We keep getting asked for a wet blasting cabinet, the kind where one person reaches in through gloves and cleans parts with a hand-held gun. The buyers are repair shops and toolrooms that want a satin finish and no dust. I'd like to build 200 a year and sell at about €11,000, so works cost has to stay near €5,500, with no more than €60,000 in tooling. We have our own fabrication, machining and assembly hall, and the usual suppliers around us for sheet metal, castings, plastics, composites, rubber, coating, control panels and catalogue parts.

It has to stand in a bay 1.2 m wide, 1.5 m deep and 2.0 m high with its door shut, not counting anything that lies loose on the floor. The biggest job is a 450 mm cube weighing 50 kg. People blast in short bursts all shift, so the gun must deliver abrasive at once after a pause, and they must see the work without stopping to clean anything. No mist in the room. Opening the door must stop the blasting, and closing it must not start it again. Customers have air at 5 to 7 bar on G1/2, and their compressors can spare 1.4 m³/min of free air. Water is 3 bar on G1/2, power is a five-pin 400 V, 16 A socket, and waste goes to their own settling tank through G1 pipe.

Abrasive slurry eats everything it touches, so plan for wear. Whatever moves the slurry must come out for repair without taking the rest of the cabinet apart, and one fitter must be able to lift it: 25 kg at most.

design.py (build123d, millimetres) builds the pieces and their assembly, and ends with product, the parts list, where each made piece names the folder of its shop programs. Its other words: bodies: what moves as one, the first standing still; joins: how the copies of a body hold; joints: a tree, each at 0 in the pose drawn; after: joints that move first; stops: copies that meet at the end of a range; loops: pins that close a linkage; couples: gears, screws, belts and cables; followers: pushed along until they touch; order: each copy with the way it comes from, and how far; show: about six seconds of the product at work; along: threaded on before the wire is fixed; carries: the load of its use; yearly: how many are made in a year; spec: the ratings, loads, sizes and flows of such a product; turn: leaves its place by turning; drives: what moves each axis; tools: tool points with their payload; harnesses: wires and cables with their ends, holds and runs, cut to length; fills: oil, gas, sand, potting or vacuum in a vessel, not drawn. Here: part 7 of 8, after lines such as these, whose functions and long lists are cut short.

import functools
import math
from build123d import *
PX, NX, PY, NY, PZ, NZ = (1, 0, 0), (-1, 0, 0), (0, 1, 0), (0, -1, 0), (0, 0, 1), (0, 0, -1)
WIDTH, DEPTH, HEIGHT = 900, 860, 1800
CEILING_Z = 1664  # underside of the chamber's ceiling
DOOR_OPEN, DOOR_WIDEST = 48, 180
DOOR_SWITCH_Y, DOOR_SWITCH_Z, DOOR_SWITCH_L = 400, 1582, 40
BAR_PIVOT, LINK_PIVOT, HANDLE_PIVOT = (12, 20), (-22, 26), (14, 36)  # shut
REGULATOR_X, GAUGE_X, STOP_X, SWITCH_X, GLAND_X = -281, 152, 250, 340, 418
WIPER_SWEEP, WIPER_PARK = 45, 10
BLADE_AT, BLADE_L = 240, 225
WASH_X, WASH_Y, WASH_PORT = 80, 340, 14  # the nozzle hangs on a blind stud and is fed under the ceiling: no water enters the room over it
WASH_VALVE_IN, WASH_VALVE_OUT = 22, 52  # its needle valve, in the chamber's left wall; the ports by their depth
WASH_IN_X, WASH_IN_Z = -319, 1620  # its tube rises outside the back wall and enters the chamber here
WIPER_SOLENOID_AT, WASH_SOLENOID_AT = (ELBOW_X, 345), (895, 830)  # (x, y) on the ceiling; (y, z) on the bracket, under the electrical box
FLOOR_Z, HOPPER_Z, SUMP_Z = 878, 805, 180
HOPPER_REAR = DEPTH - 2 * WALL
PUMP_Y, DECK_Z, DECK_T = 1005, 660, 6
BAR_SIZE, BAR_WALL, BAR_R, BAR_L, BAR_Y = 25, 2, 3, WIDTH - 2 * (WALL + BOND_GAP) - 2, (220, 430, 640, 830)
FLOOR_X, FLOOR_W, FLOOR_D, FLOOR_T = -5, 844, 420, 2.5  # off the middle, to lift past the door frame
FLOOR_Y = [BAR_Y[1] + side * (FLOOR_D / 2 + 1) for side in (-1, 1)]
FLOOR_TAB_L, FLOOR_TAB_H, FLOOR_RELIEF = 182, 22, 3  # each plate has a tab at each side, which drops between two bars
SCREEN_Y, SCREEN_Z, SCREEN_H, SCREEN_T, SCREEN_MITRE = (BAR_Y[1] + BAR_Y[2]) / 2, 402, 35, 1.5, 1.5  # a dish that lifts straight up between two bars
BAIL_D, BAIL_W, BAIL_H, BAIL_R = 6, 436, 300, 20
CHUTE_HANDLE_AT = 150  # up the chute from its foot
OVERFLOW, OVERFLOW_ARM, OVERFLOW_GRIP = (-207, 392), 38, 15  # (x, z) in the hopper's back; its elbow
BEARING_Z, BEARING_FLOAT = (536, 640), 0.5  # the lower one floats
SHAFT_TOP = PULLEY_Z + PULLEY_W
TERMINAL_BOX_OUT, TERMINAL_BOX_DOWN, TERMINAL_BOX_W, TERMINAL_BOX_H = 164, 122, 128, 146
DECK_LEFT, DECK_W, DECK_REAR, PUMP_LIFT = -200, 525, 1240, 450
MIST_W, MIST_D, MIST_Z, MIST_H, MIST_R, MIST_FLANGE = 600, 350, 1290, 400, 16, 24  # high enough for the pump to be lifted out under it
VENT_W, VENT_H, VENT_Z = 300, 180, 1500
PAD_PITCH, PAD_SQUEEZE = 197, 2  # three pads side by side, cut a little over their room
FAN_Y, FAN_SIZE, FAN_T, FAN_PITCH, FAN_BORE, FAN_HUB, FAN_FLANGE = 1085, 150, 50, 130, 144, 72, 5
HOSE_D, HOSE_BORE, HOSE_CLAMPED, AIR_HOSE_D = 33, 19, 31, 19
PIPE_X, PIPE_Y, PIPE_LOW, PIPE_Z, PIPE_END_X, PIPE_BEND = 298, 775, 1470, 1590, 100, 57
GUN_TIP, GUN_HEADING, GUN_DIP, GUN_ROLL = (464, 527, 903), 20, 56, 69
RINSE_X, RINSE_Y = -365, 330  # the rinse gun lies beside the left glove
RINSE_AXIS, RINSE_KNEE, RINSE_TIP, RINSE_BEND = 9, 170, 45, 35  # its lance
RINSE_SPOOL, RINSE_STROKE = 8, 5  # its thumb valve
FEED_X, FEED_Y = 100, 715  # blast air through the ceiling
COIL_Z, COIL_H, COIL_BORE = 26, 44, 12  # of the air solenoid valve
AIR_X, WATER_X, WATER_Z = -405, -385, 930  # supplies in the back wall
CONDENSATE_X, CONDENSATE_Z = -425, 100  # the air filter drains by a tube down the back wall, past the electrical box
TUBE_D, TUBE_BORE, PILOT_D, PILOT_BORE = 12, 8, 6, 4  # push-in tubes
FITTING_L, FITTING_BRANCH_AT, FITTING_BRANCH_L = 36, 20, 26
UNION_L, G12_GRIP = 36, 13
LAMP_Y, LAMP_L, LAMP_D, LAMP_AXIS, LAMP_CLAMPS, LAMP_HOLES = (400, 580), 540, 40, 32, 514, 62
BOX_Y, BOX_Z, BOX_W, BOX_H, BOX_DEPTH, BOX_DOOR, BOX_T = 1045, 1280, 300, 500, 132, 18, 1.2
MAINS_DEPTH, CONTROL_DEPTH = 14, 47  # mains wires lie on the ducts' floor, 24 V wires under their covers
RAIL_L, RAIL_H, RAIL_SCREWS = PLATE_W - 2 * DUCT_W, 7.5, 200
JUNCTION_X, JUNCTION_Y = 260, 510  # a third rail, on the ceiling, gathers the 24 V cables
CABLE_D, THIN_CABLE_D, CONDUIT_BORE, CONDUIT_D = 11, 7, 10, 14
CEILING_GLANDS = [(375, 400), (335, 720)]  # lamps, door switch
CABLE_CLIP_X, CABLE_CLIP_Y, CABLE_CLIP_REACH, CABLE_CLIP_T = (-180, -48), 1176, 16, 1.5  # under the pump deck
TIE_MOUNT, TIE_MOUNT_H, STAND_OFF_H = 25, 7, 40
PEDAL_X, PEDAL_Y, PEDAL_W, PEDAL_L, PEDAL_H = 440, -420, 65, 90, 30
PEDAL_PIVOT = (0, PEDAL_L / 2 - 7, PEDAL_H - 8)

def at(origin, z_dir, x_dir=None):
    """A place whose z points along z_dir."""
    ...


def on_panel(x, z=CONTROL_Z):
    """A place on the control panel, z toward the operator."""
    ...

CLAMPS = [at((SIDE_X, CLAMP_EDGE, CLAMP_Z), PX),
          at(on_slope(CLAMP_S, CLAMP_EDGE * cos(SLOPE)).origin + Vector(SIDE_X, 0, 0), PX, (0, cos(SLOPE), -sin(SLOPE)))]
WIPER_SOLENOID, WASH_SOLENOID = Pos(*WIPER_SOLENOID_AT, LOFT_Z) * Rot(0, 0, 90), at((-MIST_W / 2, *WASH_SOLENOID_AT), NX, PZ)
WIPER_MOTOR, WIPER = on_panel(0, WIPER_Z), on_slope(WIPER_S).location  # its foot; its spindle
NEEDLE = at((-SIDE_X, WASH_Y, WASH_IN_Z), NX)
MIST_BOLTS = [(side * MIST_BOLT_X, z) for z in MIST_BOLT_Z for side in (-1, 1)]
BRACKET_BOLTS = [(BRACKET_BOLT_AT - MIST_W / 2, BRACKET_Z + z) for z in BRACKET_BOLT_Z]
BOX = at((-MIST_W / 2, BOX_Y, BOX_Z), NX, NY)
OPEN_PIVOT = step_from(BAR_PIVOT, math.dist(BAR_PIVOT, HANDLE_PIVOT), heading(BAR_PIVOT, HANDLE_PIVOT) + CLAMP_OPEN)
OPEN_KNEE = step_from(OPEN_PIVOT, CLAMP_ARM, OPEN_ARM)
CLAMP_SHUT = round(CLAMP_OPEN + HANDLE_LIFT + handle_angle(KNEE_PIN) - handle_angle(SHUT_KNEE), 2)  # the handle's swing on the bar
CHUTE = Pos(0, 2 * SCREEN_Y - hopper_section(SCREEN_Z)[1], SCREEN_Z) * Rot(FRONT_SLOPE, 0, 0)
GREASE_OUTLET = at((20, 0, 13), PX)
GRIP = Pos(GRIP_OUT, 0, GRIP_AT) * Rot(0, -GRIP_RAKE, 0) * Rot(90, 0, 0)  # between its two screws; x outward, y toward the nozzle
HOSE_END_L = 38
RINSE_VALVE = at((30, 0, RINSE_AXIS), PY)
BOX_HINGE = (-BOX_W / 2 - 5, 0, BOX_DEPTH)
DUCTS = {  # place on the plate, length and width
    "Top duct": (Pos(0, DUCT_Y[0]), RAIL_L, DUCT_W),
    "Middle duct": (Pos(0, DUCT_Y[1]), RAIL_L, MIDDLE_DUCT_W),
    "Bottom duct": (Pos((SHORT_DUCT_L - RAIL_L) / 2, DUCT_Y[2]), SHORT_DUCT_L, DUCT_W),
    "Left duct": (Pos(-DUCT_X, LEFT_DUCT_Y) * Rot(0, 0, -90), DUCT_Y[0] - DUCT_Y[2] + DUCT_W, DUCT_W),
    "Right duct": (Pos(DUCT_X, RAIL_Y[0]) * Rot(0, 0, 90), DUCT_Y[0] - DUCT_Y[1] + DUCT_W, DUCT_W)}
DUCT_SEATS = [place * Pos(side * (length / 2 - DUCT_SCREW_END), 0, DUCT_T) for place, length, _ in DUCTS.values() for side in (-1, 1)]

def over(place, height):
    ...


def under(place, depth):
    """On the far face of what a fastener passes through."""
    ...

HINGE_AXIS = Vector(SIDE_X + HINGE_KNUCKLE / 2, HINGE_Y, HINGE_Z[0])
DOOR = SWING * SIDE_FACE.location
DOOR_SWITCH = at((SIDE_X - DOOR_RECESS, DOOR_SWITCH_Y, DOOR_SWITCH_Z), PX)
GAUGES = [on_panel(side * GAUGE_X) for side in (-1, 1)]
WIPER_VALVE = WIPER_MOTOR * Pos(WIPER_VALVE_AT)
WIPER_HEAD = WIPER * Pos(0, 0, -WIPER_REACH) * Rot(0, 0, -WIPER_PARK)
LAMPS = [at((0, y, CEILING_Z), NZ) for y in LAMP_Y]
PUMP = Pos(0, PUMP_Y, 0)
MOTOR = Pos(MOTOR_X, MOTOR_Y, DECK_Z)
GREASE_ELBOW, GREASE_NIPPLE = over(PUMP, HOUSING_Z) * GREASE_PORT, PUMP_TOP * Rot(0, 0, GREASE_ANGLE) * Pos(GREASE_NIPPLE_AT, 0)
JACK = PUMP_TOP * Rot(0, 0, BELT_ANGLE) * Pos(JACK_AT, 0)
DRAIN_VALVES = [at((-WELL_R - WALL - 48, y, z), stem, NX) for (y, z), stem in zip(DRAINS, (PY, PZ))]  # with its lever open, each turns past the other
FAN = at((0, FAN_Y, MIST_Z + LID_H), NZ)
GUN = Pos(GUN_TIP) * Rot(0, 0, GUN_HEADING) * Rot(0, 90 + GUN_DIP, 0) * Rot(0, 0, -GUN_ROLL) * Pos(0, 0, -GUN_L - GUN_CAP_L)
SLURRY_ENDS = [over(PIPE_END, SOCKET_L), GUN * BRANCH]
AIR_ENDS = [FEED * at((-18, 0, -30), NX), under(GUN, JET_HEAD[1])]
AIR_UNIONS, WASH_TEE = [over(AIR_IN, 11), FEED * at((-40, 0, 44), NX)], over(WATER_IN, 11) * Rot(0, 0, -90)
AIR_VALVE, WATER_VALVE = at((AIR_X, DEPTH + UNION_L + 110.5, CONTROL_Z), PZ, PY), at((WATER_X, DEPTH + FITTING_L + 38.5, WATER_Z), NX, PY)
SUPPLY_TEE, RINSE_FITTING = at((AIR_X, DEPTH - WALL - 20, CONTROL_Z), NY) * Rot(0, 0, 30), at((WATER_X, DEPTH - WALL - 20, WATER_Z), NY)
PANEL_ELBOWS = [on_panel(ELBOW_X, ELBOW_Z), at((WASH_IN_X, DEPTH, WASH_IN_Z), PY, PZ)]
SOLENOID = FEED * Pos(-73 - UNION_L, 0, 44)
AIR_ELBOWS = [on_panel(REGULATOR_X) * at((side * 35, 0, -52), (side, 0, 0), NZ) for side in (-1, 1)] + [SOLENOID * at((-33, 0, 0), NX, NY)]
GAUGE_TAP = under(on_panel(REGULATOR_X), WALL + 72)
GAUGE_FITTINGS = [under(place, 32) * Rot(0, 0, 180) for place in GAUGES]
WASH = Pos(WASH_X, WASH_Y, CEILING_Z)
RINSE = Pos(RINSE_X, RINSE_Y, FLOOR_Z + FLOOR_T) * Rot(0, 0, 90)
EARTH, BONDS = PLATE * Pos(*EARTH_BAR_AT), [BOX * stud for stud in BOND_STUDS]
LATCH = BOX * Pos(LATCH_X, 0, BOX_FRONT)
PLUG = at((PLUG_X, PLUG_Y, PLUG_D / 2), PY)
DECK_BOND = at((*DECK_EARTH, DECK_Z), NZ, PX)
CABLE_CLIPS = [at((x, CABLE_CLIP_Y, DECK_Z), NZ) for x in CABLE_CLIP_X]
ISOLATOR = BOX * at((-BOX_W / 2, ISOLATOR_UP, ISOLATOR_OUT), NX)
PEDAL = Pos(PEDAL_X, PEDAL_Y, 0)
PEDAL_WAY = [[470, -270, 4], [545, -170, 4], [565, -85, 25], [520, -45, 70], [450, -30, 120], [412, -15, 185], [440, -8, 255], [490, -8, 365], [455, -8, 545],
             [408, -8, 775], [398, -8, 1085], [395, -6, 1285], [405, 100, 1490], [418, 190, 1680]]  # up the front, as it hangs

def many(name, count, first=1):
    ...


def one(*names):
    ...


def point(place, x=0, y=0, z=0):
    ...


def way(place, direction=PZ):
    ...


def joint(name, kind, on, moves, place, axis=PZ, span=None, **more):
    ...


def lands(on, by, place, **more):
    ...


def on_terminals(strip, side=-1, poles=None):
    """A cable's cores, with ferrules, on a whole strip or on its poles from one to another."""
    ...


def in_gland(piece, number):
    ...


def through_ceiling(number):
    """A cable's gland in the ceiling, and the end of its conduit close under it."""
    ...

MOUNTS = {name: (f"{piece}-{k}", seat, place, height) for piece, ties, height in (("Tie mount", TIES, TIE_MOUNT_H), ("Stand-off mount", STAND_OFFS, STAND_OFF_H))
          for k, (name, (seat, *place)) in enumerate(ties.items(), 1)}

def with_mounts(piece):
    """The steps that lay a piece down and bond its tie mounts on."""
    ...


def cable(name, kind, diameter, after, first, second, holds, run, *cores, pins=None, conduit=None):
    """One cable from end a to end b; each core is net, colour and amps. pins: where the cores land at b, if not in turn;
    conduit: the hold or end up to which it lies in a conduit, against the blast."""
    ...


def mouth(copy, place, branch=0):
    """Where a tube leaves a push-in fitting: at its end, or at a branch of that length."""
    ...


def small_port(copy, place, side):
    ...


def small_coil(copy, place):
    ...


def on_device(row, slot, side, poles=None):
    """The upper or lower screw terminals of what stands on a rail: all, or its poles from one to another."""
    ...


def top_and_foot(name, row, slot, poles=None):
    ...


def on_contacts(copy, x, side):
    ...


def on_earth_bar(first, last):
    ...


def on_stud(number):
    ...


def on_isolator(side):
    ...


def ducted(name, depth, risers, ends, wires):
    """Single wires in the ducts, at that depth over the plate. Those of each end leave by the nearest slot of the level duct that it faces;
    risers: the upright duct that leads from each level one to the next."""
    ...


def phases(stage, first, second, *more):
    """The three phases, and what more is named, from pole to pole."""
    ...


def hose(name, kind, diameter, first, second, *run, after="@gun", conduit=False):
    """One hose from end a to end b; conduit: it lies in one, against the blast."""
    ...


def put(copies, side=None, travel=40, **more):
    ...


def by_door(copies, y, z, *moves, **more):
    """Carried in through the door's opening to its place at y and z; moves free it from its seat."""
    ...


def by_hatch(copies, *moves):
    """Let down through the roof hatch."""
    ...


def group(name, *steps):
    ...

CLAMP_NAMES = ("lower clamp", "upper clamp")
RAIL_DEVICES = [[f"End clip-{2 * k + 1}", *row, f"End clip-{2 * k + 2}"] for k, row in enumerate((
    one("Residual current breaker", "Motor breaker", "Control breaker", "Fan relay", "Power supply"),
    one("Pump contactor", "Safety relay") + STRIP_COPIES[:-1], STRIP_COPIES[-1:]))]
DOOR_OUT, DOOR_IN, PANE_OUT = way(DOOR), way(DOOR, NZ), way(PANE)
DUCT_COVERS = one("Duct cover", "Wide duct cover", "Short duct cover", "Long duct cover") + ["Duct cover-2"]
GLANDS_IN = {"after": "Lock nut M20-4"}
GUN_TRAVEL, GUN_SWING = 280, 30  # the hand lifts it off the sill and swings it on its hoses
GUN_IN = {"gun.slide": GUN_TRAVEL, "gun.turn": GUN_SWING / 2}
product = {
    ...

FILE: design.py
    "joins": [
        # glue: laminated over with glass tape and resin, or bonded
        *[[copy, "Shell-1", "glue"] for copy in one("Door frame", "Back wall", "Back seam", "Ceiling seam", "Hopper seam", "Air inlet", "Drip tray", "Nameplate")
          + many("Wall rib", 4) + many("Glove collar", 2) + many("Legend plate", 6) + many("Hinge backing", 2) + many("Clamp backing", 2)],
        *[[copy, "Back wall-1", "glue"] for copy in one("Hopper", "Ceiling", "Vent baffle")],
        *[[*one(seam, piece), "glue"] for seam, piece in (("Back seam", "Back wall"), ("Ceiling seam", "Ceiling"), ("Hopper seam", "Hopper"))],
        *[[ledge, copy, "glue"] for piece in ("Ceiling", "Hopper") for ledge in many(f"{piece} ledge", 2) for copy in one("Shell", piece)],
        *[[copy, "Hopper-1", "glue"] for copy in one("Pump well", "Stilling baffle") + many("Floor bar", len(BAR_Y))],
        *[[copy, "Pump well-1", "glue"] for copy in one("Well foot", "Wear mat")],
        ["Inlet baffle-1", "Air inlet-1", "glue"],
        *[[copy, f"{seat}-1", "glue"] for copy, seat, *_ in MOUNTS.values()],
        *[[copy, "Door skin-1", "glue"] for copy in one("Door liner", "Door magnet") + many("Hinge backing", 2, 3)],
        ["Door seal-1", "Door liner-1", "glue"],
        ["Roof seal-1", "Roof cover-1", "glue"],
        *[[copy, "Mist box-1", "glue"] for copy in one("Mist partition") + many("Pad ledge", 2) + many("Hatch backing", 2)],
        *[["Pad grid-1", copy, "rests"] for copy in many("Pad ledge", 2)],
        *[[copy, "Pad grid-1", "rests"] for copy in many("Mist filter pad", 3)],
        ["Return screen-1", "Hopper-1", "rests"],  # on its three slopes and its chute
        ["Return chute-1", "Hopper-1", "rests"],
        *[["Floor plate-1", copy, "rests"] for copy in one("Hopper") + many("Floor bar", 2)],
        *[["Rear floor plate-1", copy, "rests"] for copy in many("Floor bar", 3, 2)],
        ["Rinse gun-1", "Floor plate-1", "rests"],
        *[[glove, f"{piece}-{k}", "clamp"] for k, glove in enumerate(one("Left glove", "Right glove"), 1) for piece in ("Glove collar", "Glove clamp")],
        *[["Riser hose-1", copy, "clamp"] for copy in one("Delivery elbow", "Pipe tail") + many("Hose clamp", 2)],
        *[["Return hose-1", copy, "clamp"] for copy in ("Mist drain-1", "Hose clamp-3")],
        *[[copy, "Slurry pipe-1", "clamp"] for copy in many("Pipe hanger", 2)],
        # TIG
        *[[copy, "Slurry pipe-1", "weld"] for copy in one("Pipe socket", "Pipe tail")],
        ["Column tube-1", "Column flange-1", "weld"],
        ["Column tube-1", "Casing plate-1", "weld"],
        *[["Delivery pipe-1", copy, "weld"] for copy in ("Casing plate-1", "Pipe socket-2")],
        ["Screen bail-1", "Return screen-1", "weld"],
        ["Jack lug-1", "Pump plate-1", "weld"],
        *[[f"Deck leg-{k}", copy, "weld"] for k in (1, 2) for copy in ("Pump deck-1", f"Leg sole-{k}")],
        ["Impeller-1", "Impeller hub-1", "overmould"],
        *[[copy, "Pump shaft-1", "press"] for copy in many("Bearing inner ring", 2) + one("Slinger")],
        ["Deck gasket-1", "Pump deck-1", "glue"],
        ["Wiper boot-1", "Wiper motor-1", "press"],
        ["Lid gasket-1", "Mist lid-1", "glue"],
        ["Hatch gasket-1", "Pad hatch-1", "glue"],
        *[[copy, "Seal carrier-1", "press"] for copy in many("Shaft seal", 2)],
        ["Wear sleeve-1", "Pump shaft-1", "glue"],  # retaining compound, which seals it too, and lets go when heated
        *[[copy, f"DIN rail-{k}", "clamp"] for k, row in enumerate(RAIL_DEVICES, 1) for copy in (row[0], row[-1])],
        *[[cover, duct, "snap"] for cover, duct in zip(DUCT_COVERS, one(*DUCTS))],
        *[[f"Lamp-{k}", f"Lamp glass-{k}", "glue"] for k in (1, 2)],
        *[[copy, f"Lamp-{k}", "clamp"] for k in (1, 2) for copy in many("Lamp clamp", 2, 2 * k - 1)],
    ],
    "joints": [
        joint("gun", "turn-slide", "cabinet", "gun", Pos(PIPE_END_X, GUN_TIP[1], PIPE_Z), PZ, {"slide": [0, GUN_TRAVEL], "turn": [0, GUN_SWING]},
              about=PY, loose=True, after={"gun.slide": GUN_TRAVEL}),  # the hand moves it freely, as far as its hoses reach
        joint("door", "hinge", "cabinet", "door", Pos(HINGE_AXIS), PZ, [-DOOR_OPEN, DOOR_WIDEST - DOOR_OPEN], after=GUN_IN, holds_by="hand"),  # open, it swings freely; the two clamps hold it shut
        *[item for name, clamp in zip(CLAMP_NAMES, CLAMPS) for item in (
            joint(f"{name} bar pin", "hinge", "cabinet", f"{name} bar", clamp * Pos(BAR_PIVOT[0], 0, BAR_PIVOT[1]), PY),
            joint(name, "hinge", f"{name} bar", f"{name} handle", clamp * Pos(OPEN_PIVOT[0], 0, OPEN_PIVOT[1]), NY, [0, CLAMP_SHUT],
                  after={**GUN_IN, "door": -DOOR_OPEN}, holds_by=[f"Clamp {piece}-{CLAMP_NAMES.index(name) + 1}" for piece in ("handle", "base")]),  # on its stop, past centre
            joint(f"{name} link pin", "hinge", "cabinet", f"{name} link", clamp * Pos(LINK_PIVOT[0], 0, LINK_PIVOT[1]), PY))],
        joint("motor", "hinge", "cabinet", "motor rotor", MOTOR, NZ),
        joint("pump", "hinge", "cabinet", "pump rotor", over(PUMP, BEARING_Z[1]), NZ),
        joint("fan", "hinge", "cabinet", "fan rotor", FAN),
        joint("wiper", "hinge", "cabinet", "wiper spindle", WIPER, PZ, [WIPER_PARK - WIPER_SWEEP, WIPER_PARK + WIPER_SWEEP]),
        joint("wiper knuckle", "hinge", "wiper spindle", "wiper arm", WIPER_HEAD, PX, [-1, 40]),  # it folds off the glass for a new blade
        joint("pedal", "hinge", "cabinet", "pedal", PEDAL * Pos(PEDAL_PIVOT), PX, [0, 4.5], holds_by="hand"),  # the foot holds it down against its own spring
        joint("regulator", "hinge", "cabinet", "regulator knob", on_panel(REGULATOR_X), NZ),  # it has several turns between stops of its own
        *[joint(name, "hinge", "cabinet", f"{name} hand", place, NZ, [0, 270], holds_by="load") for name, place in zip(("blast gauge", "supply gauge"), GAUGES)],  # air in its Bourdon tube sets each hand
        joint("emergency stop", "slide", "cabinet", "stop head", on_panel(STOP_X), NZ, [0, 4]),
        joint("start", "slide", "cabinet", "start key", on_panel(SWITCH_X), NZ, [0, 3]),
        joint("stop", "slide", "cabinet", "stop key", on_panel(SWITCH_X), NZ, [0, 3]),
        *[joint(name, "hinge", "cabinet", f"{name} lever", place, PZ, [0, 90]) for name, place in zip(("slurry drain", "water drain"), DRAIN_VALVES)],
        *[joint(name, "hinge", "cabinet", f"{name} lever", place, NZ, [0, 90], holds_by=one(valve, f"{valve} lever"))
          for name, valve, place in (("air valve", "Air valve", AIR_VALVE), ("water valve", "Supply valve", WATER_VALVE))],
        joint("wash valve", "screw", "cabinet", "wash valve knob", NEEDLE, PZ, [0, 1080], pitch=1),
        joint("wiper valve", "screw", "cabinet", "wiper valve knob", WIPER_VALVE, PZ, [0, 720], pitch=1),
        joint("rinse valve", "slide", "cabinet", "rinse button", RINSE * RINSE_VALVE, NZ, [0, RINSE_STROKE]),
        joint("box door", "hinge", "cabinet", "box door", BOX * Pos(BOX_HINGE), NY, [0, 120], after={"box latch": 90}, holds_by=one("Latch cam", "Electrical box")),
        joint("box latch", "hinge", "box door", "latch cam", LATCH, NZ, [0, 90], holds_by=one("Latch cam", "Electrical box")),
        joint("isolator", "hinge", "cabinet", "isolator knob", ISOLATOR, NZ, [0, 90]),
    ],
    "loops": [{"between": [f"{name} handle", f"{name} link"], "at": point(clamp, OPEN_KNEE[0], 0, OPEN_KNEE[1]), "axis": way(clamp, PY)} for name, clamp in zip(CLAMP_NAMES, CLAMPS)],
    "stops": [{"joint": "door", "at": -DOOR_OPEN, "between": ["Door seal-1", "Door frame-1"]},
              *[{"joint": name, "at": CLAMP_SHUT, "between": [f"Clamp handle-{k}", f"Clamp base-{k}"]} for k, name in enumerate(CLAMP_NAMES, 1)]],
    "couples": [{"follows": "pump", "drive": "motor", "between": ["Pulley-1", "Pulley-2"], "belt": "Belt-1"}],  # both belts pull
    "followers": [{"joint": "wiper knuckle", "between": ["Wiper blade-1", "Window pane-1"], "toward": -1}],
    "drives": [{"joint": "motor", "by": one("Pump motor", "Motor shaft"), "rated": 7.4, "peak": 17, "speed": 8520, "brake": False},
               {"joint": "wiper", "by": one("Wiper motor", "Wiper spindle"), "rated": 3, "peak": 4, "speed": 120, "brake": False},
               {"joint": "fan", "by": one("Exhaust fan", "Exhaust fan rotor"), "rated": 0.05, "peak": 0.08, "speed": 15600, "brake": False}],

    "tools": [{"on": "Floor plate-1", "at": [0, BAR_Y[1] - 60, FLOOR_Z + FLOOR_T], "payload_kg": 50}],
    "carries": [{"on": one("Floor plate", "Rear floor plate"), "newtons": 500}],
    "fills": [{"in": "Hopper-1", "of": "water", "litres": 27}],  # 25 litres of water and 5 kg of abrasive
    # Supplies: 400 V three-phase and neutral, 3.2 A, through isolator and residual current breaker; from it 230 V for the fan
    # and the 24 V 3.8 A supply, whose 0 V is earthed; air G1/2 at 5 to 7 bar, through a lockable valve that vents; water G1/2 at 3 bar.
    # Pump motor 2.6 A: motor breaker and contactor, 4 x 1.5. Fan 0.25 A: control breaker and fan relay, 3 x 0.75.
    # A 9 x 0.75 cable takes 24 V to the rail on the ceiling. Lamps 2 x 0.75 A: looped through, 2 x 0.75.
    # Emergency stop and door switch, 4 x 0.34, lie in series in both channels of the safety relay, S11 to S12 and S21 to S22.
    # The start key resets it through the contactor's mirror contact. Its first contact, ENABLED, feeds the contactor's coil, 0.15 A, the pilot lamp,
    # the solenoids of wiper and wash, 0.13 A each, and the pedal: from the start on the sump is stirred, the line is full and the blade runs wet.
    # The pedal, RUN, feeds only the air solenoid, 0.35 A. Pedal and solenoids each have a 2 x 0.75 cable.
    # Its second contact pulls in the fan relay, which holds itself, so the fan runs on while the door is open.
    # The stop key and the emergency stop's third contact break HOLD, which drops both relays.
    # In the box the 24 V wires lie apart from the mains in the ducts, and are insulated for its voltage.
    # The earth bar takes the supply's earth to the motor, the fan, the plate and the case; straps bond the door and the pump deck.
    "harnesses": [
        cable("Supply lead", "5x1.5 cable", CABLE_D, "Isolator-1", on_terminals("X3"), lands("Mains plug-1", "lead", under(PLUG, 0)),
              {"box": in_gland("Gland", 2)}, [128, "box", 1135, [-360, 1000, 650], [-380, 1020, 170], [-380, 1110, 40]],
              ("L1", "brown", 3.2), ("L2", "black", 2.6), ("L3", "grey", 2.6), ("N", "blue", 0.6), ("PE", "green-yellow", 0)),
        cable("Motor cable", "4x1.5 cable", CABLE_D, "Clip bolt-1", on_terminals("X2"),
              lands("Motor terminal box-1", "lead", MOTOR * at((TERMINAL_BOX_OUT - 43, -TERMINAL_BOX_W / 2 - 14, -TERMINAL_BOX_DOWN), NY)),
              {"box": in_gland("Gland", 1), **{f"clip {k}": {"by": f"Cable clip-{k}", "at": point(place, z=CABLE_D / 2 + CABLE_CLIP_T), "along": PX} for k, place in enumerate(CABLE_CLIPS, 1)}},
              [128, "box", 135, "motor", 440, [-312, 1165, 850], [-310, 1176, 700], [-250, 1176, 635], "clip 1", 133, "clip 2", 587, [70, 1160, 638], [143, 1090, 630], [220, 990, 615], [305, 960, 565]],
              ("4L1", "brown", 2.6), ("4L2", "black", 2.6), ("4L3", "grey", 2.6), ("PE", "green-yellow", 0)),
        cable("Fan cable", "3x0.75 cable", THIN_CABLE_D, "Isolator-1", on_terminals("X1"), lands("Exhaust fan-1", "lead", FAN * Rot(0, 0, 40) * at((0.5 - FAN_SIZE / 2, 0, FAN_T / 2), NX)),
              {"box": in_gland("Small gland", 2), "wall": in_gland("Small gland", 3)},
              [130, "box", 149, "fan 1", 425, [-305, 1245, 1010], [-215, 1226, 1180], "fan 2", 136, "fan 3", 136, "fan 4", 145, [-120, 1258, 1632], "wall", 140],
              ("FAN", "brown", 0.25), ("2N", "blue", 0.25), ("PE", "green-yellow", 0)),
        # Tied to the back wall before the electrical box is hung in front of it; its ends go through the glands afterwards.
        cable("Control cable", "9x0.75 cable", CABLE_D, "Pad grid-1", on_terminals("X4", -1, (1, 9)) | GLANDS_IN, on_terminals("X5", 1, (5, 17)) | GLANDS_IN,
              {"box": in_gland("Gland", 3) | GLANDS_IN, "wall": in_gland("Gland", 4) | GLANDS_IN},
              [128, "box", 149, "drip loop", 131, "control 1", 139, "control 2", 139, "control 3", 139, "control 4", 139, "control 5", 134, "top loop", 103, "wall",
               375, "control 6", 335, "control 7", 170],
              ("ENABLED", "brown", 0.5), ("0V", "blue", 2.2), ("HOLD", "violet", 0.2), ("START", "grey", 0.05), ("+24V", "red", 1.7),
              ("S12", "white", 0.05), ("S22", "pink", 0.05), ("S11", "orange", 0.05), ("S21", "yellow", 0.05), pins=(1, 4, 5, 6, 7, 10, 11, 12, 13)),
        cable("Lamp cable", "2x0.75 cable", THIN_CABLE_D, "Junction nut-1", lands("Lamp-1", "lead", LAMPS[0] * at((LAMP_L / 2, 0, LAMP_AXIS), PX)), on_terminals("X5", -1, (12, 13)),
              through_ceiling(4), [140, [345, 400, 1612], "conduit", 25, "ceiling", 265, [335, 385, 1760], [275, 410, 1745]], ("+24V", "brown", 1.5), ("0V", "blue", 1.5), conduit="conduit"),
        cable("Lamp link", "2x0.75 cable", THIN_CABLE_D, "Junction nut-1", *[lands(f"Lamp-{k}", "lead", place * at((-LAMP_L / 2, 0, LAMP_AXIS), NX)) for k, place in enumerate(LAMPS, 1)],
              {}, [128, "lamps", 128], ("+24V", "brown", 0.75), ("0V", "blue", 0.75), conduit="b"),
        cable("Solenoid cable", "2x0.75 cable", THIN_CABLE_D, "Supply tee-1", lands("Solenoid coil-1", "lead", SOLENOID * at((-32, -14, COIL_Z + COIL_H / 2), NY)), on_terminals("X5", 1, (1, 2)),
              {}, [220, "solenoid", 150], ("0V", "blue", 0.35), ("RUN", "brown", 0.35)),
        cable("Wash solenoid cable", "2x0.75 cable", THIN_CABLE_D, "Isolator-1", small_coil("Wash solenoid valve-1", WASH_SOLENOID), on_terminals("X4", -1, (10, 11)),
              {"box": in_gland("Small gland", 6)}, [195, [-328, 900, 915], "box", 130], ("ENABLED", "brown", 0.13), ("0V", "blue", 0.13)),
        cable("Wiper solenoid cable", "2x0.75 cable", THIN_CABLE_D, "Supply tee-1", small_coil("Wiper solenoid valve-1", WIPER_SOLENOID), on_terminals("X5", -1, (5, 6)),
              {}, [135], ("ENABLED", "brown", 0.13), ("0V", "blue", 0.13)),
        cable("Door switch cable", "4x0.34 cable", THIN_CABLE_D, "Lock nut M12-1", lands("Door switch-1", "lead", under(DOOR_SWITCH, DOOR_SWITCH_L)), on_terminals("X5", 1, (18, 21)),
              through_ceiling(5), [149, "door 1", 120, "door 2", 164, [335, 685, 1610], "conduit", 25, "ceiling", 205, "door 3", 97],
              ("DOOR1", "brown", 0.05), ("DOOR2", "blue", 0.05), ("S22", "black", 0.05), ("S12", "white", 0.05), conduit="conduit"),
        cable("Pedal cable", "2x0.75 cable", THIN_CABLE_D, "Foot switch-1", lands("Foot switch-1", "lead", PEDAL * at((0, PEDAL_L / 2 + 12, 10), PY)), on_terminals("X5", -1, (3, 4)),
              {"panel": in_gland("Small gland", 1)}, [2240, *PEDAL_WAY, "panel", 375, [395, 335, 1700], [290, 385, 1676]],
              ("RUN", "blue", 0.35), ("ENABLED", "brown", 0.35)),
        {"name": "Button loom", "after": "Twin button contacts-1",
         "ends": {"rail": on_terminals("X5", -1, (7, 11)), "chain": on_terminals("X5", -1, (16, 19)),
                  "stop in": on_contacts("Emergency stop contact-1", STOP_X, -1), "stop out": on_contacts("Emergency stop contact-1", STOP_X, 1),
                  "keys top": on_contacts("Twin button contacts-1", SWITCH_X, 1), "keys foot": on_contacts("Twin button contacts-1", SWITCH_X, -1)},
         "holds": {"fork": {"at": [(STOP_X + SWITCH_X) / 2, 350, 1722], "along": PY}, "rail fork": {"at": [285, 415, 1708], "along": PY}},
         "runs": [*[[end, length, "rail fork"] for end, length in (("rail", 85), ("chain", 75))], {"via": ["rail fork", 70, "fork"], "cover": "spiral"},
                  *[["fork", length, end] for end, length in (("stop in", 100), ("stop out", 110), ("keys top", 110), ("keys foot", 100))]],
         "wires": [[net, first, second, "0.75 mm2 blue", 0.2] for net, first, second in (
             ("S11", "chain.1", "stop in.1"), ("DOOR1", "stop out.1", "chain.3"), ("S21", "chain.2", "stop in.2"), ("DOOR2", "stop out.2", "chain.4"),
             ("+24V", "rail.5", "stop in.3"), ("RELEASED", "stop out.3", "keys top.1"), ("HOLD", "keys foot.1", "rail.3"), ("HOLD", "keys foot.1", "keys top.3"),
             ("START", "keys foot.3", "rail.4"), ("ENABLED", "rail.1", "keys top.2"), ("0V", "keys foot.2", "rail.2"))]},
        ducted("Mains wiring", MAINS_DEPTH, ("Left duct", "Left duct"),
               {"fan": on_terminals("X1", 1), "motor": on_terminals("X2", 1), "mains": on_terminals("X3", 1), "earth": on_earth_bar(2, 4), "isolator": on_isolator(-1),
                "main": on_device(0, 1, -1), **top_and_foot("overload", 0, 2), **top_and_foot("breaker", 0, 3), "supply": on_device(0, 5, -1, (3, 4)),
                **top_and_foot("contactor", 1, 1, (1, 3)), **top_and_foot("relay", 0, 4, (1, 1))},
               [*phases("", "mains", "isolator", "N"), *phases("2", "main", "overload top"), *phases("3", "overload foot", "contactor top"), *phases("4", "contactor foot", "motor"),
                ["2L1", "overload top.1", "breaker top.1", "1.5 mm2 black", 0.6],
                *[["2N", first, second, "1.5 mm2 blue", 0.6] for first, second in (("main.4", "supply.2"), ("supply.2", "fan.2"))],
                *[["PE", f"earth.{k}", pin, "1.5 mm2 green-yellow"] for k, pin in enumerate(("mains.5", "motor.4", "fan.3"), 1)],
                *[[net, first, second, "0.75 mm2 600 V red", 0.6] for net, first, second in (
                    ("230V", "breaker foot.1", "supply.1"), ("230V", "breaker foot.1", "relay top.1"), ("FAN", "relay foot.1", "fan.1"))]]),
        ducted("Control wiring", CONTROL_DEPTH, ("Right duct", "Left duct"),
               {"feeds": on_terminals("X4", 1, (1, 4)), "signals": on_terminals("X4", 1, (5, 9)), "wash": on_terminals("X4", 1, (10, 11)), "supply": on_device(0, 5, 1), "earth": on_earth_bar(5, 5),
                **top_and_foot("relay", 0, 4, (2, 3)), **top_and_foot("contactor", 1, 1, (4, 5)),
                **top_and_foot("safety", 1, 2)},  # A1, 13, 23, S11, S21, S34 above; A2, 14, 24, S12, S22 below
               [[net, first, second, "0.75 mm2 600 V blue", 2.2 if net in ("+24V", "0V") else 0.8] for net, first, second in (
                   ("+24V", "supply.1", "signals.1"), ("+24V", "supply.2", "safety top.2"), ("0V", "supply.3", "feeds.2"), ("0V", "supply.4", "relay foot.2"),
                   ("0V", "relay foot.2", "safety foot.1"), ("0V", "safety foot.1", "contactor foot.2"),
                   ("S11", "safety top.4", "signals.4"), ("S21", "safety top.5", "signals.5"), ("S12", "signals.2", "safety foot.4"), ("S22", "signals.3", "safety foot.5"),
                   ("HOLD", "feeds.3", "safety top.1"), ("HOLD", "safety top.1", "relay top.1"), ("HOLD", "relay top.1", "safety top.3"),
                   ("LATCH", "safety foot.3", "relay foot.1"), ("LATCH", "relay foot.1", "relay top.2"),
                   ("START", "feeds.4", "contactor top.1"), ("RESET", "contactor foot.1", "safety top.6"),
                   ("ENABLED", "safety foot.2", "feeds.1"), ("ENABLED", "safety foot.2", "contactor top.2"), ("ENABLED", "contactor top.2", "wash.1"), ("0V", "contactor foot.2", "wash.2"))]
               + [["0V>PE", "supply.3", "earth.1", "0.75 mm2 600 V green-yellow"]]),
        {"name": "Isolator link", "after": "Isolator-1", "ends": {"isolator": on_isolator(1), "main": on_device(0, 1, 1)},
         "runs": [["isolator", 100, "main"]], "wires": phases("1", "isolator", "main", "N")},
        {"name": "Case bond", "after": "Earth nut-1", "ends": {"bar": on_earth_bar(1, 1), "case": on_stud(1)},
         "runs": [["bar", 105, "case"]], "wires": [["PE", "bar.1", "case.1", "2.5 mm2 flex green-yellow"]]},
        {"name": "Door bond", "after": "Earth nut-2", "ends": {"case": on_stud(2), "door": on_stud(3)},
         "runs": [["case", 150, "door"]], "wires": [["PE", "case.1", "door.1", "2.5 mm2 flex green-yellow"]]},
        {"name": "Deck bond", "after": "Earth screw-1",
         "ends": {"motor": lands("Motor terminal box-1", "lead", MOTOR * at((TERMINAL_BOX_OUT - 50, 6 - TERMINAL_BOX_W / 2, 24 - TERMINAL_BOX_DOWN), NY)),
                  "deck": lands("Pump deck-1", "ring M4", DECK_BOND * at((0, 0, 0.5), PX), row=way(DECK_BOND))},
         "runs": [["motor", 185, "deck"]], "wires": [["PE", "motor.1", "deck.1", "2.5 mm2 flex green-yellow"]]},
        hose("Air supply tube", "blue PU hose 12x8", TUBE_D, mouth("Supply tee-1", SUPPLY_TEE), mouth("Air elbow-1", AIR_ELBOWS[0], FITTING_L), 495),
        hose("Blast air tube", "blue PU hose 12x8", TUBE_D, mouth("Air elbow-2", AIR_ELBOWS[1], FITTING_L), mouth("Air elbow-3", AIR_ELBOWS[2], FITTING_L), 410),
        hose("Blast gauge tube", "blue PU hose 6x4", PILOT_D, mouth("Gauge tap-1", GAUGE_TAP), mouth("Gauge fitting-1", GAUGE_FITTINGS[0]), 260, [-215, 420, 1760]),
        hose("Supply gauge tube", "blue PU hose 6x4", PILOT_D, mouth("Supply tee-1", SUPPLY_TEE, FITTING_BRANCH_L), mouth("Gauge tee-1", GAUGE_FITTINGS[1], FITTING_BRANCH_L),
             785, [-330, 790, 1760], [-140, 560, 1765], [40, 310, 1745]),
        hose("Wiper feed tube", "blue PU hose 6x4", PILOT_D, mouth("Gauge tee-1", GAUGE_FITTINGS[1]), small_port("Wiper solenoid valve-1", WIPER_SOLENOID, 1), 180, [160, 400, 1715]),
        hose("Wiper valve tube", "blue PU hose 6x4", PILOT_D, small_port("Wiper solenoid valve-1", WIPER_SOLENOID, -1), lands("Panel elbow-1", "fitting", under(PANEL_ELBOWS[0], 20)), 60),
        hose("Rinse hose", "white PU hose 12x8", TUBE_D, mouth("Rinse fitting-1", RINSE_FITTING), lands("Rinse gun-1", "fitting", RINSE * at((-24, 0, RINSE_AXIS), NX)),
             935, [-415, 600, 1000], [-415, 300, 1060], [-400, 160, 990], [-375, 210, 895]),
        hose("Wash valve tube", "white PU hose 6x4", PILOT_D, mouth("Wash tee-1", WASH_TEE, FITTING_BRANCH_L), small_port("Wash solenoid valve-1", WASH_SOLENOID, -1),
             250, [-385, 891, 790], [-348, 893, 748]),
        hose("Wash riser tube", "white PU hose 6x4", PILOT_D, small_port("Wash solenoid valve-1", WASH_SOLENOID, 1),
             lands("Panel elbow-2", "fitting", PANEL_ELBOWS[1] * at((-20, 0, 13), NX)), 175, "wash 1", 150, "wash 2", 150, "wash 3", 150, "wash 4", 130, after="Pad grid-1"),
        hose("Wash feed tube", "white PU hose 6x4", PILOT_D, lands("Panel elbow-2", "fitting", under(PANEL_ELBOWS[1], 20)),
             lands("Needle valve-1", "fitting", NEEDLE * at((FITTING_BRANCH_L, 0, -WASH_VALVE_IN), PX)), 255, "wash 5", 260, conduit=True),
        hose("Wash tube", "white PU hose 6x4", PILOT_D, lands("Needle valve-1", "fitting", under(NEEDLE, WASH_VALVE_OUT)),
             lands("Wash nozzle-1", "fitting", WASH * at((-FITTING_BRANCH_L, 0, -WASH_PORT), NX)), 195, "wash 6", 135, "wash 7", 139, conduit=True),
        hose("Condensate tube", "black PU hose 6x4", PILOT_D, lands("Air filter-1", "fitting", over(AIR_UNIONS[0], UNION_L) * at((0, -138, 32), NY)),
             {"by": "open", "at": [CONDENSATE_X, DEPTH + TIE_MOUNT_H + PILOT_D / 2, CONDENSATE_Z], "out": PZ},
             180, [-415, 905, 1552], "condensate 1", *[stop for k in range(2, 7) for stop in (250, f"condensate {k}")], 100),
        hose("Grease tube", "black PA hose 6x4", PILOT_D, lands("Grease elbow-1", "fitting", GREASE_ELBOW * GREASE_OUTLET), lands("Grease nipple-1", "fitting", under(GREASE_NIPPLE, 20)),
             120, after="Housing bolt-1"),
        hose("Wiper tube", "blue PU hose 6x4", PILOT_D, lands("Wiper motor-1", "fitting", WIPER_MOTOR * at((66, -7, 76), PX)),
             lands("Panel elbow-1", "fitting", PANEL_ELBOWS[0] * at((-20, 0, 13), NX)), 145),
        hose("Gun slurry hose", "black rubber hose 33x19", HOSE_D, *[lands(f"Slurry hose end-{k}", "fitting", over(place, HOSE_END_L)) for k, place in enumerate(SLURRY_ENDS, 1)],
             1060, [-100, 620, 1520], [60, 400, 1330]),
        hose("Gun air hose", "white PVC hose 19x13", AIR_HOSE_D, *[lands(f"Air hose end-{k}", "fitting", over(place, HOSE_END_L)) for k, place in enumerate(AIR_ENDS, 1)],
             910, [-55, 600, 1560], [130, 450, 1360]),
    ],
    # Set screws, cap screws and the bolts of guard, clips, pump plate and bow handles take thread-locking compound. Pipe threads and the screws that
    # go through backing plates take thread sealant. The wiper's foot, the seal carrier and the column's flange with its bolts are bedded in sealant.
    "order": [
        put("Shell-1"),
        put("Door frame-1", NX),
        put(many("Wall rib", 2), PX),
        put(many("Wall rib", 2, 3), NX),
        put(one("Ceiling ledge", "Hopper ledge"), PX),
        put(["Ceiling ledge-2", "Hopper ledge-2"], NX),
        put(many("Glove collar", 2), NY, 60),
        put("Air inlet-1", PX, 120),
        put("Inlet baffle-1", PX),
        put("Drip tray-1", PX),
        put(many("Hinge backing", 2) + many("Clamp backing", 2), NX),
        group("ceiling", *with_mounts("Ceiling")),
        put("@ceiling", PY, 700),
        put("Ceiling seam-1", in_place="poured"),
        group("well", put("Pump well-1"), put("Wear mat-1", NY, 420)),
        group("hopper",
              put("Hopper-1"),
              put("@well", PY, 140),
              put("Stilling baffle-1", PZ, 660),
              put(many("Floor bar", len(BAR_Y)), PZ)),
        put("@hopper", PY, 900),
        put("Hopper seam-1", in_place="poured"),
        group("back wall", *with_mounts("Back wall")),
        put("@back wall", PY, 340),
        put("Back seam-1", in_place="poured"),
        put("Well foot-1", PY, 300),
        put(many("Tank gasket", 2), PX),
        put(many("Tank connector", 2), PX),
        put(many("Lock nut G1", 2), NX),
        *[by_door(copy, HOPPER_REAR, OVERFLOW[1], (0, -100, 0)) for copy in ("Tank gasket-3", "Tank connector-3")],
        put("Lock nut G1-3", PY),
        put("Overflow elbow-1", PY, 18),
        *[put([f"Drain valve-{k}", f"Drain valve lever-{k}"], NX) for k in (2, 1)],
        put(many("Hose grommet", 2), PY),

        group("mist box",
              *with_mounts("Mist box"),
              put("Tank gasket-4", PZ, 480),
              put("Mist drain-1", PZ, 540),
              put("Lock nut G1-4", NZ, 70),
              put(many("Pad ledge", 2), PZ, 480),
              put(many("Hatch backing", 2), NY),
              put("Mist partition-1", PZ, 720)),
        put("@mist box", PY, 100),
        group("bracket", *with_mounts("Box bracket"), put("Wash solenoid valve-1", NX), put(many("Solenoid screw", 2, 3), NX), put(many("Wash solenoid nut", 2), PX)),
        put("@bracket", PY, 100),
        *[by_door(f"{piece}-{k}", DEPTH, z, (0, -150, 0)) for k, (_, z) in enumerate(MIST_BOLTS + BRACKET_BOLTS, 1) for piece in ("Mist washer", "Mist bolt")],
        *[put(copies, path=[(0, 30, 0), (0, 0, MIST_H)]) for copies in (many("Mist washer", 4, 7), many("Mist nut", 4))],
        put(many("Mist washer", 2, 11), PY),
        put(many("Mist nut", 2, 5), PY),
        put("Panel elbow-2", PY),
        *[by_door(copy, DEPTH, WASH_IN_Z, (0, -150, 0)) for copy in ("Stem washer-4", "Lock nut M12-6")],
        put("Pad grid-1", PZ, 480),
        *[by_door(copy, DEPTH, VENT_Z, (0, -14, 0), (0, 0, -120), (0, -150, 0)) for copy in one("Vent seal", "Vent baffle")],

        group("switchgear",
              put("Mounting plate-1"),
              put(many("DIN rail", 2), NX),
              put(many("Rail screw", 4), NX),
              *[put(copy, NY, RAIL_L) for row in RAIL_DEVICES[:2] for copy in row],
              *[put(duct, NX, 90) for duct in one(*DUCTS)],
              put(many("Duct screw", len(DUCT_SEATS)), NX, 90),
              put("Earth bar-1", NX),
              put(many("Earth bar screw", 2), NX),
              *[put(cover, NX) for cover in DUCT_COVERS]),
        put("Electrical box-1", NX),
        *[put([f"{piece}-{k}", f"{piece}-{k + 2}"], path=[(40, 0, 0), out]) for k, out in ((1, (0, MIST_D, 0)), (2, (0, 0, MIST_H))) for piece in ("Box washer", "Box bolt")],
        put(many("Lug washer", 4), NX),
        put(many("Box nut", 4), NX),
        put("@switchgear", NX, 150),
        put(many("Plate bolt", 4), NX),
        put(many("Gland", 3) + ["Small gland-2", "Small gland-6"], NZ),
        put(many("Lock nut M20", 3) + ["Lock nut M16-2", "Lock nut M16-6"], PZ, 15),
        put("Small gland-3", PY),
        put("Lock nut M16-3", NY),
        put("Mains plug-1", PY),
        put(one("Isolator", "Isolator cam"), path=[(-8, 0, 0), (0, 0, -95), (0, -20, 0), (-80, 0, 0)]),
        put(one("Isolator plate", "Isolator knob"), PY),
        group("fan lid",
              put("Mist lid-1"),
              put("Lid gasket-1", NZ),
              put(one("Exhaust fan", "Exhaust fan rotor"), NZ),
              put("Finger guard-1", PZ),
              put(many("Fan screw", 4), PZ),
              *[put(copy, NZ, 15) for copy in many("Fan nut", 4)],
              put("Finger guard-2", NZ),
              put(many("Fan screw", 4, 5), NZ),
              *[put(copy, PZ, 15) for copy in many("Fan nut", 4, 5)]),
        put("@fan lid", PZ, 80),
        put(many("Lid washer", 7), PZ),
        put(many("Lid bolt", 7), PZ),
        *[put(copies, path=[(0, 0, -20), (-BOX_DEPTH - 40, 0, 0)]) for copies in (many("Lid washer", 2, 8), many("Lid nut", 2))],
        put(many("Lid washer", 5, 10), NZ, 20),
        put(many("Lid nut", 5, 3), NZ, 20),
        *[put(f"Mist filter pad-{k}", path=[(side * PAD_PITCH, 0, 0), (0, MIST_D, 0)]) for k, side in ((1, 1), (3, -1))],
        put("Mist filter pad-2", PY, MIST_D),
        group("pad hatch", put("Pad hatch-1"), put("Hatch gasket-1", NY)),
        put("@pad hatch", PY),
        put(many("Star knob", 4), PY),

        group("column", put("Casing plate-1"), put("Column tube-1", PZ), put("Column flange-1", PZ), put("Delivery pipe-1", PZ), put("Pipe socket-2", PZ)),
        group("impeller", put("Impeller hub-1"), put("Impeller-1", in_place="poured")),
        group("seal", put("Seal carrier-1"), put("Shaft seal-1", NZ), put("Shaft seal-2", PZ), put("Carrier O-ring-1", PZ)),
        group("housing", put("Bearing housing-1"), put("Bore circlip-1", PZ)),
        group("cover", put("Casing cover-1"), put("Port O-ring-1", PZ), put("Cover O-ring-1", NZ)),
        group("jack", put("Jack screw-1"), put("Jack nut-1", way(JACK, PX))),
        group("pump plate", put("Pump plate-1"), put("Jack lug-1", PZ), put("@jack", way(JACK, NX), 40), put(many("Pump handle", 2), PZ), put(many("Pump handle bolt", 4), NZ),
              put("Grease nipple-1", PZ), put("Lock nut M12-7", NZ)),
        group("pump",
              put("Pump shaft-1"),
              put(one("Bearing inner ring", "Bearing outer ring"), NZ, 320),
              put("Circlip-1", NZ, 300),
              put("Wear sleeve-1", NZ, 300),
              put("@housing", PZ, 220),
              put(["Bearing inner ring-2", "Bearing outer ring-2"], PZ, 90),
              put("Circlip-2", PZ, 70),
              put("Bearing cap-1", PZ, 70),
              put(many("Cap screw", 4), PZ),
              put("@seal", NZ, 290),
              put("Slinger-1", NZ, 260),
              put("Grease elbow-1", way(GREASE_ELBOW)),
              put("@column", NZ, 280),
              *[put(copy, NZ) for copy in many("Column lock washer", 4) + many("Column bolt", 4)],
              put("@cover", NZ, 80),
              put("Impeller key-1", PX, 10),
              put("@impeller", NZ, 60),
              put("Impeller washer-1", NZ),
              put("Impeller nut-1", NZ),
              put("Pump casing-1", NZ, 70),
              put(many("Casing spacer", 6), NZ, 80),
              put("Agitator nozzle-1", NZ),
              put("Intake guard-1", NZ),
              put(many("Casing bolt", 6), PZ, 100),
              put(many("Casing washer", 6), NZ),
              put(many("Casing nut", 6), NZ),  # 6 N m, against the spacers
              put("@pump plate", PZ, 60),
              put(many("Housing lock washer", 4), PZ),
              put(many("Housing bolt", 4), PZ),
              put("Delivery elbow-1", PZ),
              put("Pulley key-1", PX, 10),
              put("Pulley-1", PZ),
              put("Pulley set screw-1", PX)),
        *[group(f"foot {k}", put(f"Levelling foot-{k}"), put(f"Foot nut-{k}", PZ)) for k in (1, 2)],
        group("deck", put("Pump deck-1"), put(many("Deck leg", 2), NZ), put(many("Leg sole", 2), NZ), put("@foot 1", NZ), put("@foot 2", NZ), put("Deck gasket-1", NZ)),
        put("@deck", path=[(0, 0, 10), (0, MIST_D + 50, 0)]),
        put(many("Deck bolt", 4), path=[(0, 0, 90), (0, MIST_D + 50, 0)]),
        put(many("Deck washer", 4), NZ),
        put(many("Deck nut", 4), NZ),
        put(one("Pump motor", "Motor terminal box", "Motor cowl", "Motor shaft"), NZ, 70),
        put("Slide plate-1", PZ, 60),
        put(many("Motor washer", 4), PZ),
        put(many("Motor bolt", 4), PZ),
        *[put(f"Motor nut-{k}", NZ, 19) for k in (1, 2, 4)],
        put("Motor nut-3", path=[(0, 0, -19), (100, -100, 0), (300, 0, 0)]),
        put("Pulley-2", PZ),
        put("Pulley set screw-2", PX),
        put("@pump", path=[(0, 0, PUMP_LIFT), (-25, 0, 0), (0, MIST_D + 150, 0)]),  # by its handles, under the mist box and past the motor, as it comes out for service
        put(many("Pump plate bolt", 4), PZ),
        put(many("Belt", 2), in_place="wound"),
        put("Belt guard-1", path=[(0, 0, SHAFT_TOP - DECK_Z), (0, MIST_D + 50, 0)]),
        put(many("Guard washer", 4), PZ),
        put(many("Guard bolt", 4), PZ),
        put(many("Cable clip", 2), NZ),
        put(many("Clip bolt", 2), NZ),
        put("Earth lock washer-4", NZ),
        put("Earth screw-1", NZ),

        group("slurry pipe", put("Slurry pipe-1"), put("Pipe tail-1", NZ), put(many("Pipe hanger", 2), NX, 160), put("Pipe socket-1", NX)),
        by_door("@slurry pipe", PIPE_Y, PIPE_Z),
        by_hatch(many("Hanger washer", 2), (0, 0, 20), (0, -40, 0)),
        put(many("Hanger nut", 2), PZ),
        put(one("Riser hose", "Return hose"), in_place="threaded"),
        put(many("Hose clamp", 3), in_place="opened"),
        group("chute", put("Return chute-1"), put("Chute handle-1", way(CHUTE)), *[put(many(piece, 2), way(CHUTE, NZ)) for piece in ("Chute washer", "Chute bolt")]),
        by_door("@chute", *point(CHUTE, y=CHUTE_HANDLE_AT)[1:], (0, -140, 45), (0, -20, 20), (0, -158, 141), (0, 220, 190)),  # under the riser hose and between two bars, as it comes out for cleaning
        group("screen", put("Return screen-1"), put("Screen bail-1", PZ)),
        by_door("@screen", SCREEN_Y, SCREEN_Z + BAIL_H / 2),
        *[by_door(plate, y, FLOOR_Z, (0, 0, FLOOR_TAB_H + 5), (0, BAR_Y[1] - y, 0)) for plate, y in zip(one("Floor plate", "Rear floor plate"), FLOOR_Y)],

        put("Window gasket-1", PANE_OUT),
        put("Window pane-1", PANE_OUT),
        group("wiper motor", put(one("Wiper motor", "Wiper spindle", "Wiper valve knob")), put("Wiper boot-1", way(WIPER, NZ), 100)),
        put("@wiper motor", PANE_OUT, 70),
        put(many("Wiper bolt", 2), path=[(0, -27, 0), (0, 0, 150)]),
        by_hatch(many("Wiper washer", 2), (0, 80, 0)),
        by_hatch(many("Wiper nut", 2), (0, 80, 0)),
        by_door(one("Wiper head", "Wiper arm", "Wiper blade"), *point(WIPER_HEAD, y=-BLADE_AT * 0.75)[1:], way(WIPER, (0, 0, -40))),
        by_door("Wiper arm nut-1", *point(WIPER_HEAD)[1:], way(WIPER, (0, 0, -20))),
        by_door("Wash nozzle-1", WASH_Y, CEILING_Z),
        put("Stem washer-2", PZ),
        put(["Lock nut M12-3"] + many("Small gland", 2, 4), PZ),
        by_door(one("Needle valve", "Needle valve knob"), WASH_Y, WASH_IN_Z, (100, 0, 0)),
        put("Stem washer-3", NX),
        put("Lock nut M12-4", NX),
        by_door(many("Lock nut M16", 2, 4), sum(y for _, y in CEILING_GLANDS) / 2, CEILING_Z),
        *[step for k, y in enumerate(LAMP_Y, 1) for step in (
            group(f"lamp {k}", put([f"Lamp-{k}", f"Lamp glass-{k}"]), put(f"Lamp shield-{k}", PX, LAMP_L), put(f"Lamp clamp-{2 * k - 1}", NX, 90), put(f"Lamp clamp-{2 * k}", PX, 90)),
            by_door(f"@lamp {k}", y, CEILING_Z))],
        by_door(many("Lamp screw", 8), sum(LAMP_Y) / 2, CEILING_Z),
        put(many("Lamp washer", 8), PZ),
        put(many("Lamp nut", 8), PZ),
        group("junction", put("DIN rail-3"), *[put(copy, PX, RAIL_L) for copy in RAIL_DEVICES[2]]),
        by_hatch("@junction"),
        by_hatch(many("Junction screw", 2)),
        *[by_door(many(piece, 2), JUNCTION_Y, CEILING_Z) for piece in ("Junction washer", "Junction nut")],

        put(one("Nameplate") + many("Legend plate", 6), NY),
        by_hatch(one("Regulator", "Regulator knob"), (0, 160, 0)),
        put("Regulator nut-1", NY, 90),
        *[put([f"Gauge-{k}", f"Gauge dial-{k}", f"Gauge pointer-{k}"], NY, 50) for k in (1, 2)],
        by_hatch(many("Gauge stirrup", 2), (0, 80, 0)),
        by_hatch(many("Gauge nut", 2), (0, 80, 0)),
        put(one("Emergency stop", "Emergency stop head"), NY),
        put(one("Twin button", "Start key", "Stop key", "Pilot lens"), NY),
        by_hatch(one("Emergency stop contact", "Twin button contacts"), (0, 80, 0)),
        put(one("Small gland", "Panel elbow"), NY),
        by_hatch("Lock nut M16-1", (0, 100, 0), (-60, 0, 0)),
        by_hatch("Lock nut M12-2", (0, 80, 0)),
        by_hatch("Wiper solenoid valve-1"),
        by_hatch(many("Solenoid screw", 2)),
        *[by_door(many(piece, 2), WIPER_SOLENOID_AT[1], CEILING_Z) for piece in ("Solenoid washer", "Solenoid nut")],
        by_hatch("Bulkhead-1", (0, -140, 0), (60, 0, 0)),
        put("Gland-4", PY),
        by_hatch("Lock nut M20-4", (0, -100, 0)),
        by_door("Bulkhead-2", DEPTH, WATER_Z, (0, -60, 0)),
        put("Bulkhead washer-1", PY),
        put(many("Lock nut G12", 2), PY),
        group("air inlet", put("Air filter-1"), put("Air union-1", NY), put(one("Air valve", "Air valve lever"), PY)),
        put("@air inlet", PY),
        put("Wash tee-1", PY),
        put(one("Supply valve", "Supply valve lever"), PY),
        by_door("Feed elbow-1", FEED_Y, CEILING_Z),
        put("Bulkhead washer-2", PZ),
        put("Lock nut G12-3", PZ),
        put("Check valve-1", PZ, 20),
        group("air solenoid", put("Air solenoid valve-1"), put("Air union-2", PX)),
        put("@air solenoid", NX),
        put("Solenoid coil-1", PZ, 60),
        put("Lock nut M12-5", PZ),
        by_hatch("Air elbow-1", (-14, 0, 0), (0, 80, 0)),
        by_hatch("Air elbow-2", (14, 0, 0), (0, 80, 0)),
        by_hatch("Air elbow-3", (-40, 0, 0)),
        by_hatch(one("Gauge tap", "Gauge fitting", "Gauge tee"), (0, 50, 0)),
        by_hatch("Supply tee-1", (0, -100, 0), (60, 0, 0)),
        by_door("Rinse fitting-1", DEPTH, WATER_Z, (0, -60, 0)),
        by_door(one("Slurry hose end", "Air hose end"), PIPE_Y, PIPE_Z, (-40, 0, 0)),
        put("Door switch-1", PX, 50),
        *[by_door(copy, DOOR_SWITCH_Y, DOOR_SWITCH_Z, (-50, 0, 0)) for copy in one("Stem washer", "Lock nut M12")],
        put(one("Left glove", "Right glove"), PY, 30),
        put(many("Glove clamp", 2), in_place="opened"),
        by_door(one("Rinse gun", "Rinse gun button"), RINSE_Y, FLOOR_Z),
        group("jet", put("Air jet-1"), put("Jet O-ring-1", way(GUN), 80)),
        group("gun",
              put("Gun body-1"),
              put("Gun grip-1", way(GUN * GRIP, PX)),
              put(many("Grip screw", 2), way(GUN * GRIP)),
              put(many("Grip nut", 2), way(GUN * GRIP, NZ)),
              put("@jet", way(GUN, NZ), 110),
              put("Nozzle O-ring-1", way(GUN)),
              put("Blast nozzle-1", way(GUN)),
              put("Nozzle cap-1", way(GUN)),
              put("Air hose end-2", way(AIR_ENDS[1])),
              put("Slurry hose end-2", way(SLURRY_ENDS[1]))),
        by_door("@gun", *GUN_TIP[1:]),

        group("door",
              put("Door skin-1"),
              put(many("Hinge backing", 2, 3) + one("Door magnet"), DOOR_IN),
              put("Door liner-1", DOOR_IN),
              put("Door seal-1", DOOR_IN, 70),
              put("Door handle-1", DOOR_OUT),
              put(many("Handle washer", 2), DOOR_IN),
              put(many("Handle screw", 2), DOOR_IN, 60)),
        *[put([f"Hinge fixed leaf-{k}", f"Hinge moving leaf-{k}"], PX) for k in (1, 2)],
        put(many("Wall leaf screw", 6), PX),
        put("@door", way(DOOR, NX), 100),
        put(many("Door leaf screw", 6), DOOR_OUT),
        *[put([f"Clamp {piece}-{k}" for piece in ("base", "bar", "handle", "grip", "link")], PX) for k in (1, 2)],
        *[put(copy, PX, 18) for copy in many("Clamp screw", 8)],
        put(one("Foot switch", "Foot switch pedal"), PZ),
        put(many("Earth lock washer", 2), way(BONDS[0]), 15),
        put(many("Earth nut", 2), way(BONDS[0]), 15),
        group("box door",
              put(one("Electrical box door", "Electrical box seal")),
              put("Earth lock washer-3", PX),
              put("Earth nut-3", PX),
              put(one("Latch housing", "Latch cam"), NX),
              put("Latch nut-1", PX)),
        put("@box door", NX),
        group("roof cover", put("Roof cover-1"), put("Roof seal-1", NZ)),
        put("@roof cover", PZ),
        put(many("Roof screw", 8), PZ),
    ],
    "show": [
        {"move": {"gun.slide": GUN_TRAVEL}, "seconds": 0.5},
        {"move": GUN_IN, "seconds": 0.4},
        {"move": {"door": -DOOR_OPEN}, "seconds": 0.9},
        {"move": {name: CLAMP_SHUT for name in CLAMP_NAMES}, "seconds": 0.6},
        {"move": {"start": 3, "supply gauge": 189, "wash valve": 180}, "light": True, "seconds": 0.3},
        {"move": {"start": 0, "pedal": 4.5, "regulator": 180, "blast gauge": 135, "wiper valve": 180}, "light": True, "seconds": 0.3},
        *[{"move": {"motor": 720 * k, "fan": 1080 * k, "wiper": WIPER_PARK + side * WIPER_SWEEP, "gun.turn": GUN_SWING * (3 + side) / 4},
           "light": True, "seconds": 0.8, "steady": True}
          for k, side in enumerate((1, -1, 1, -1), 1)],
    ],
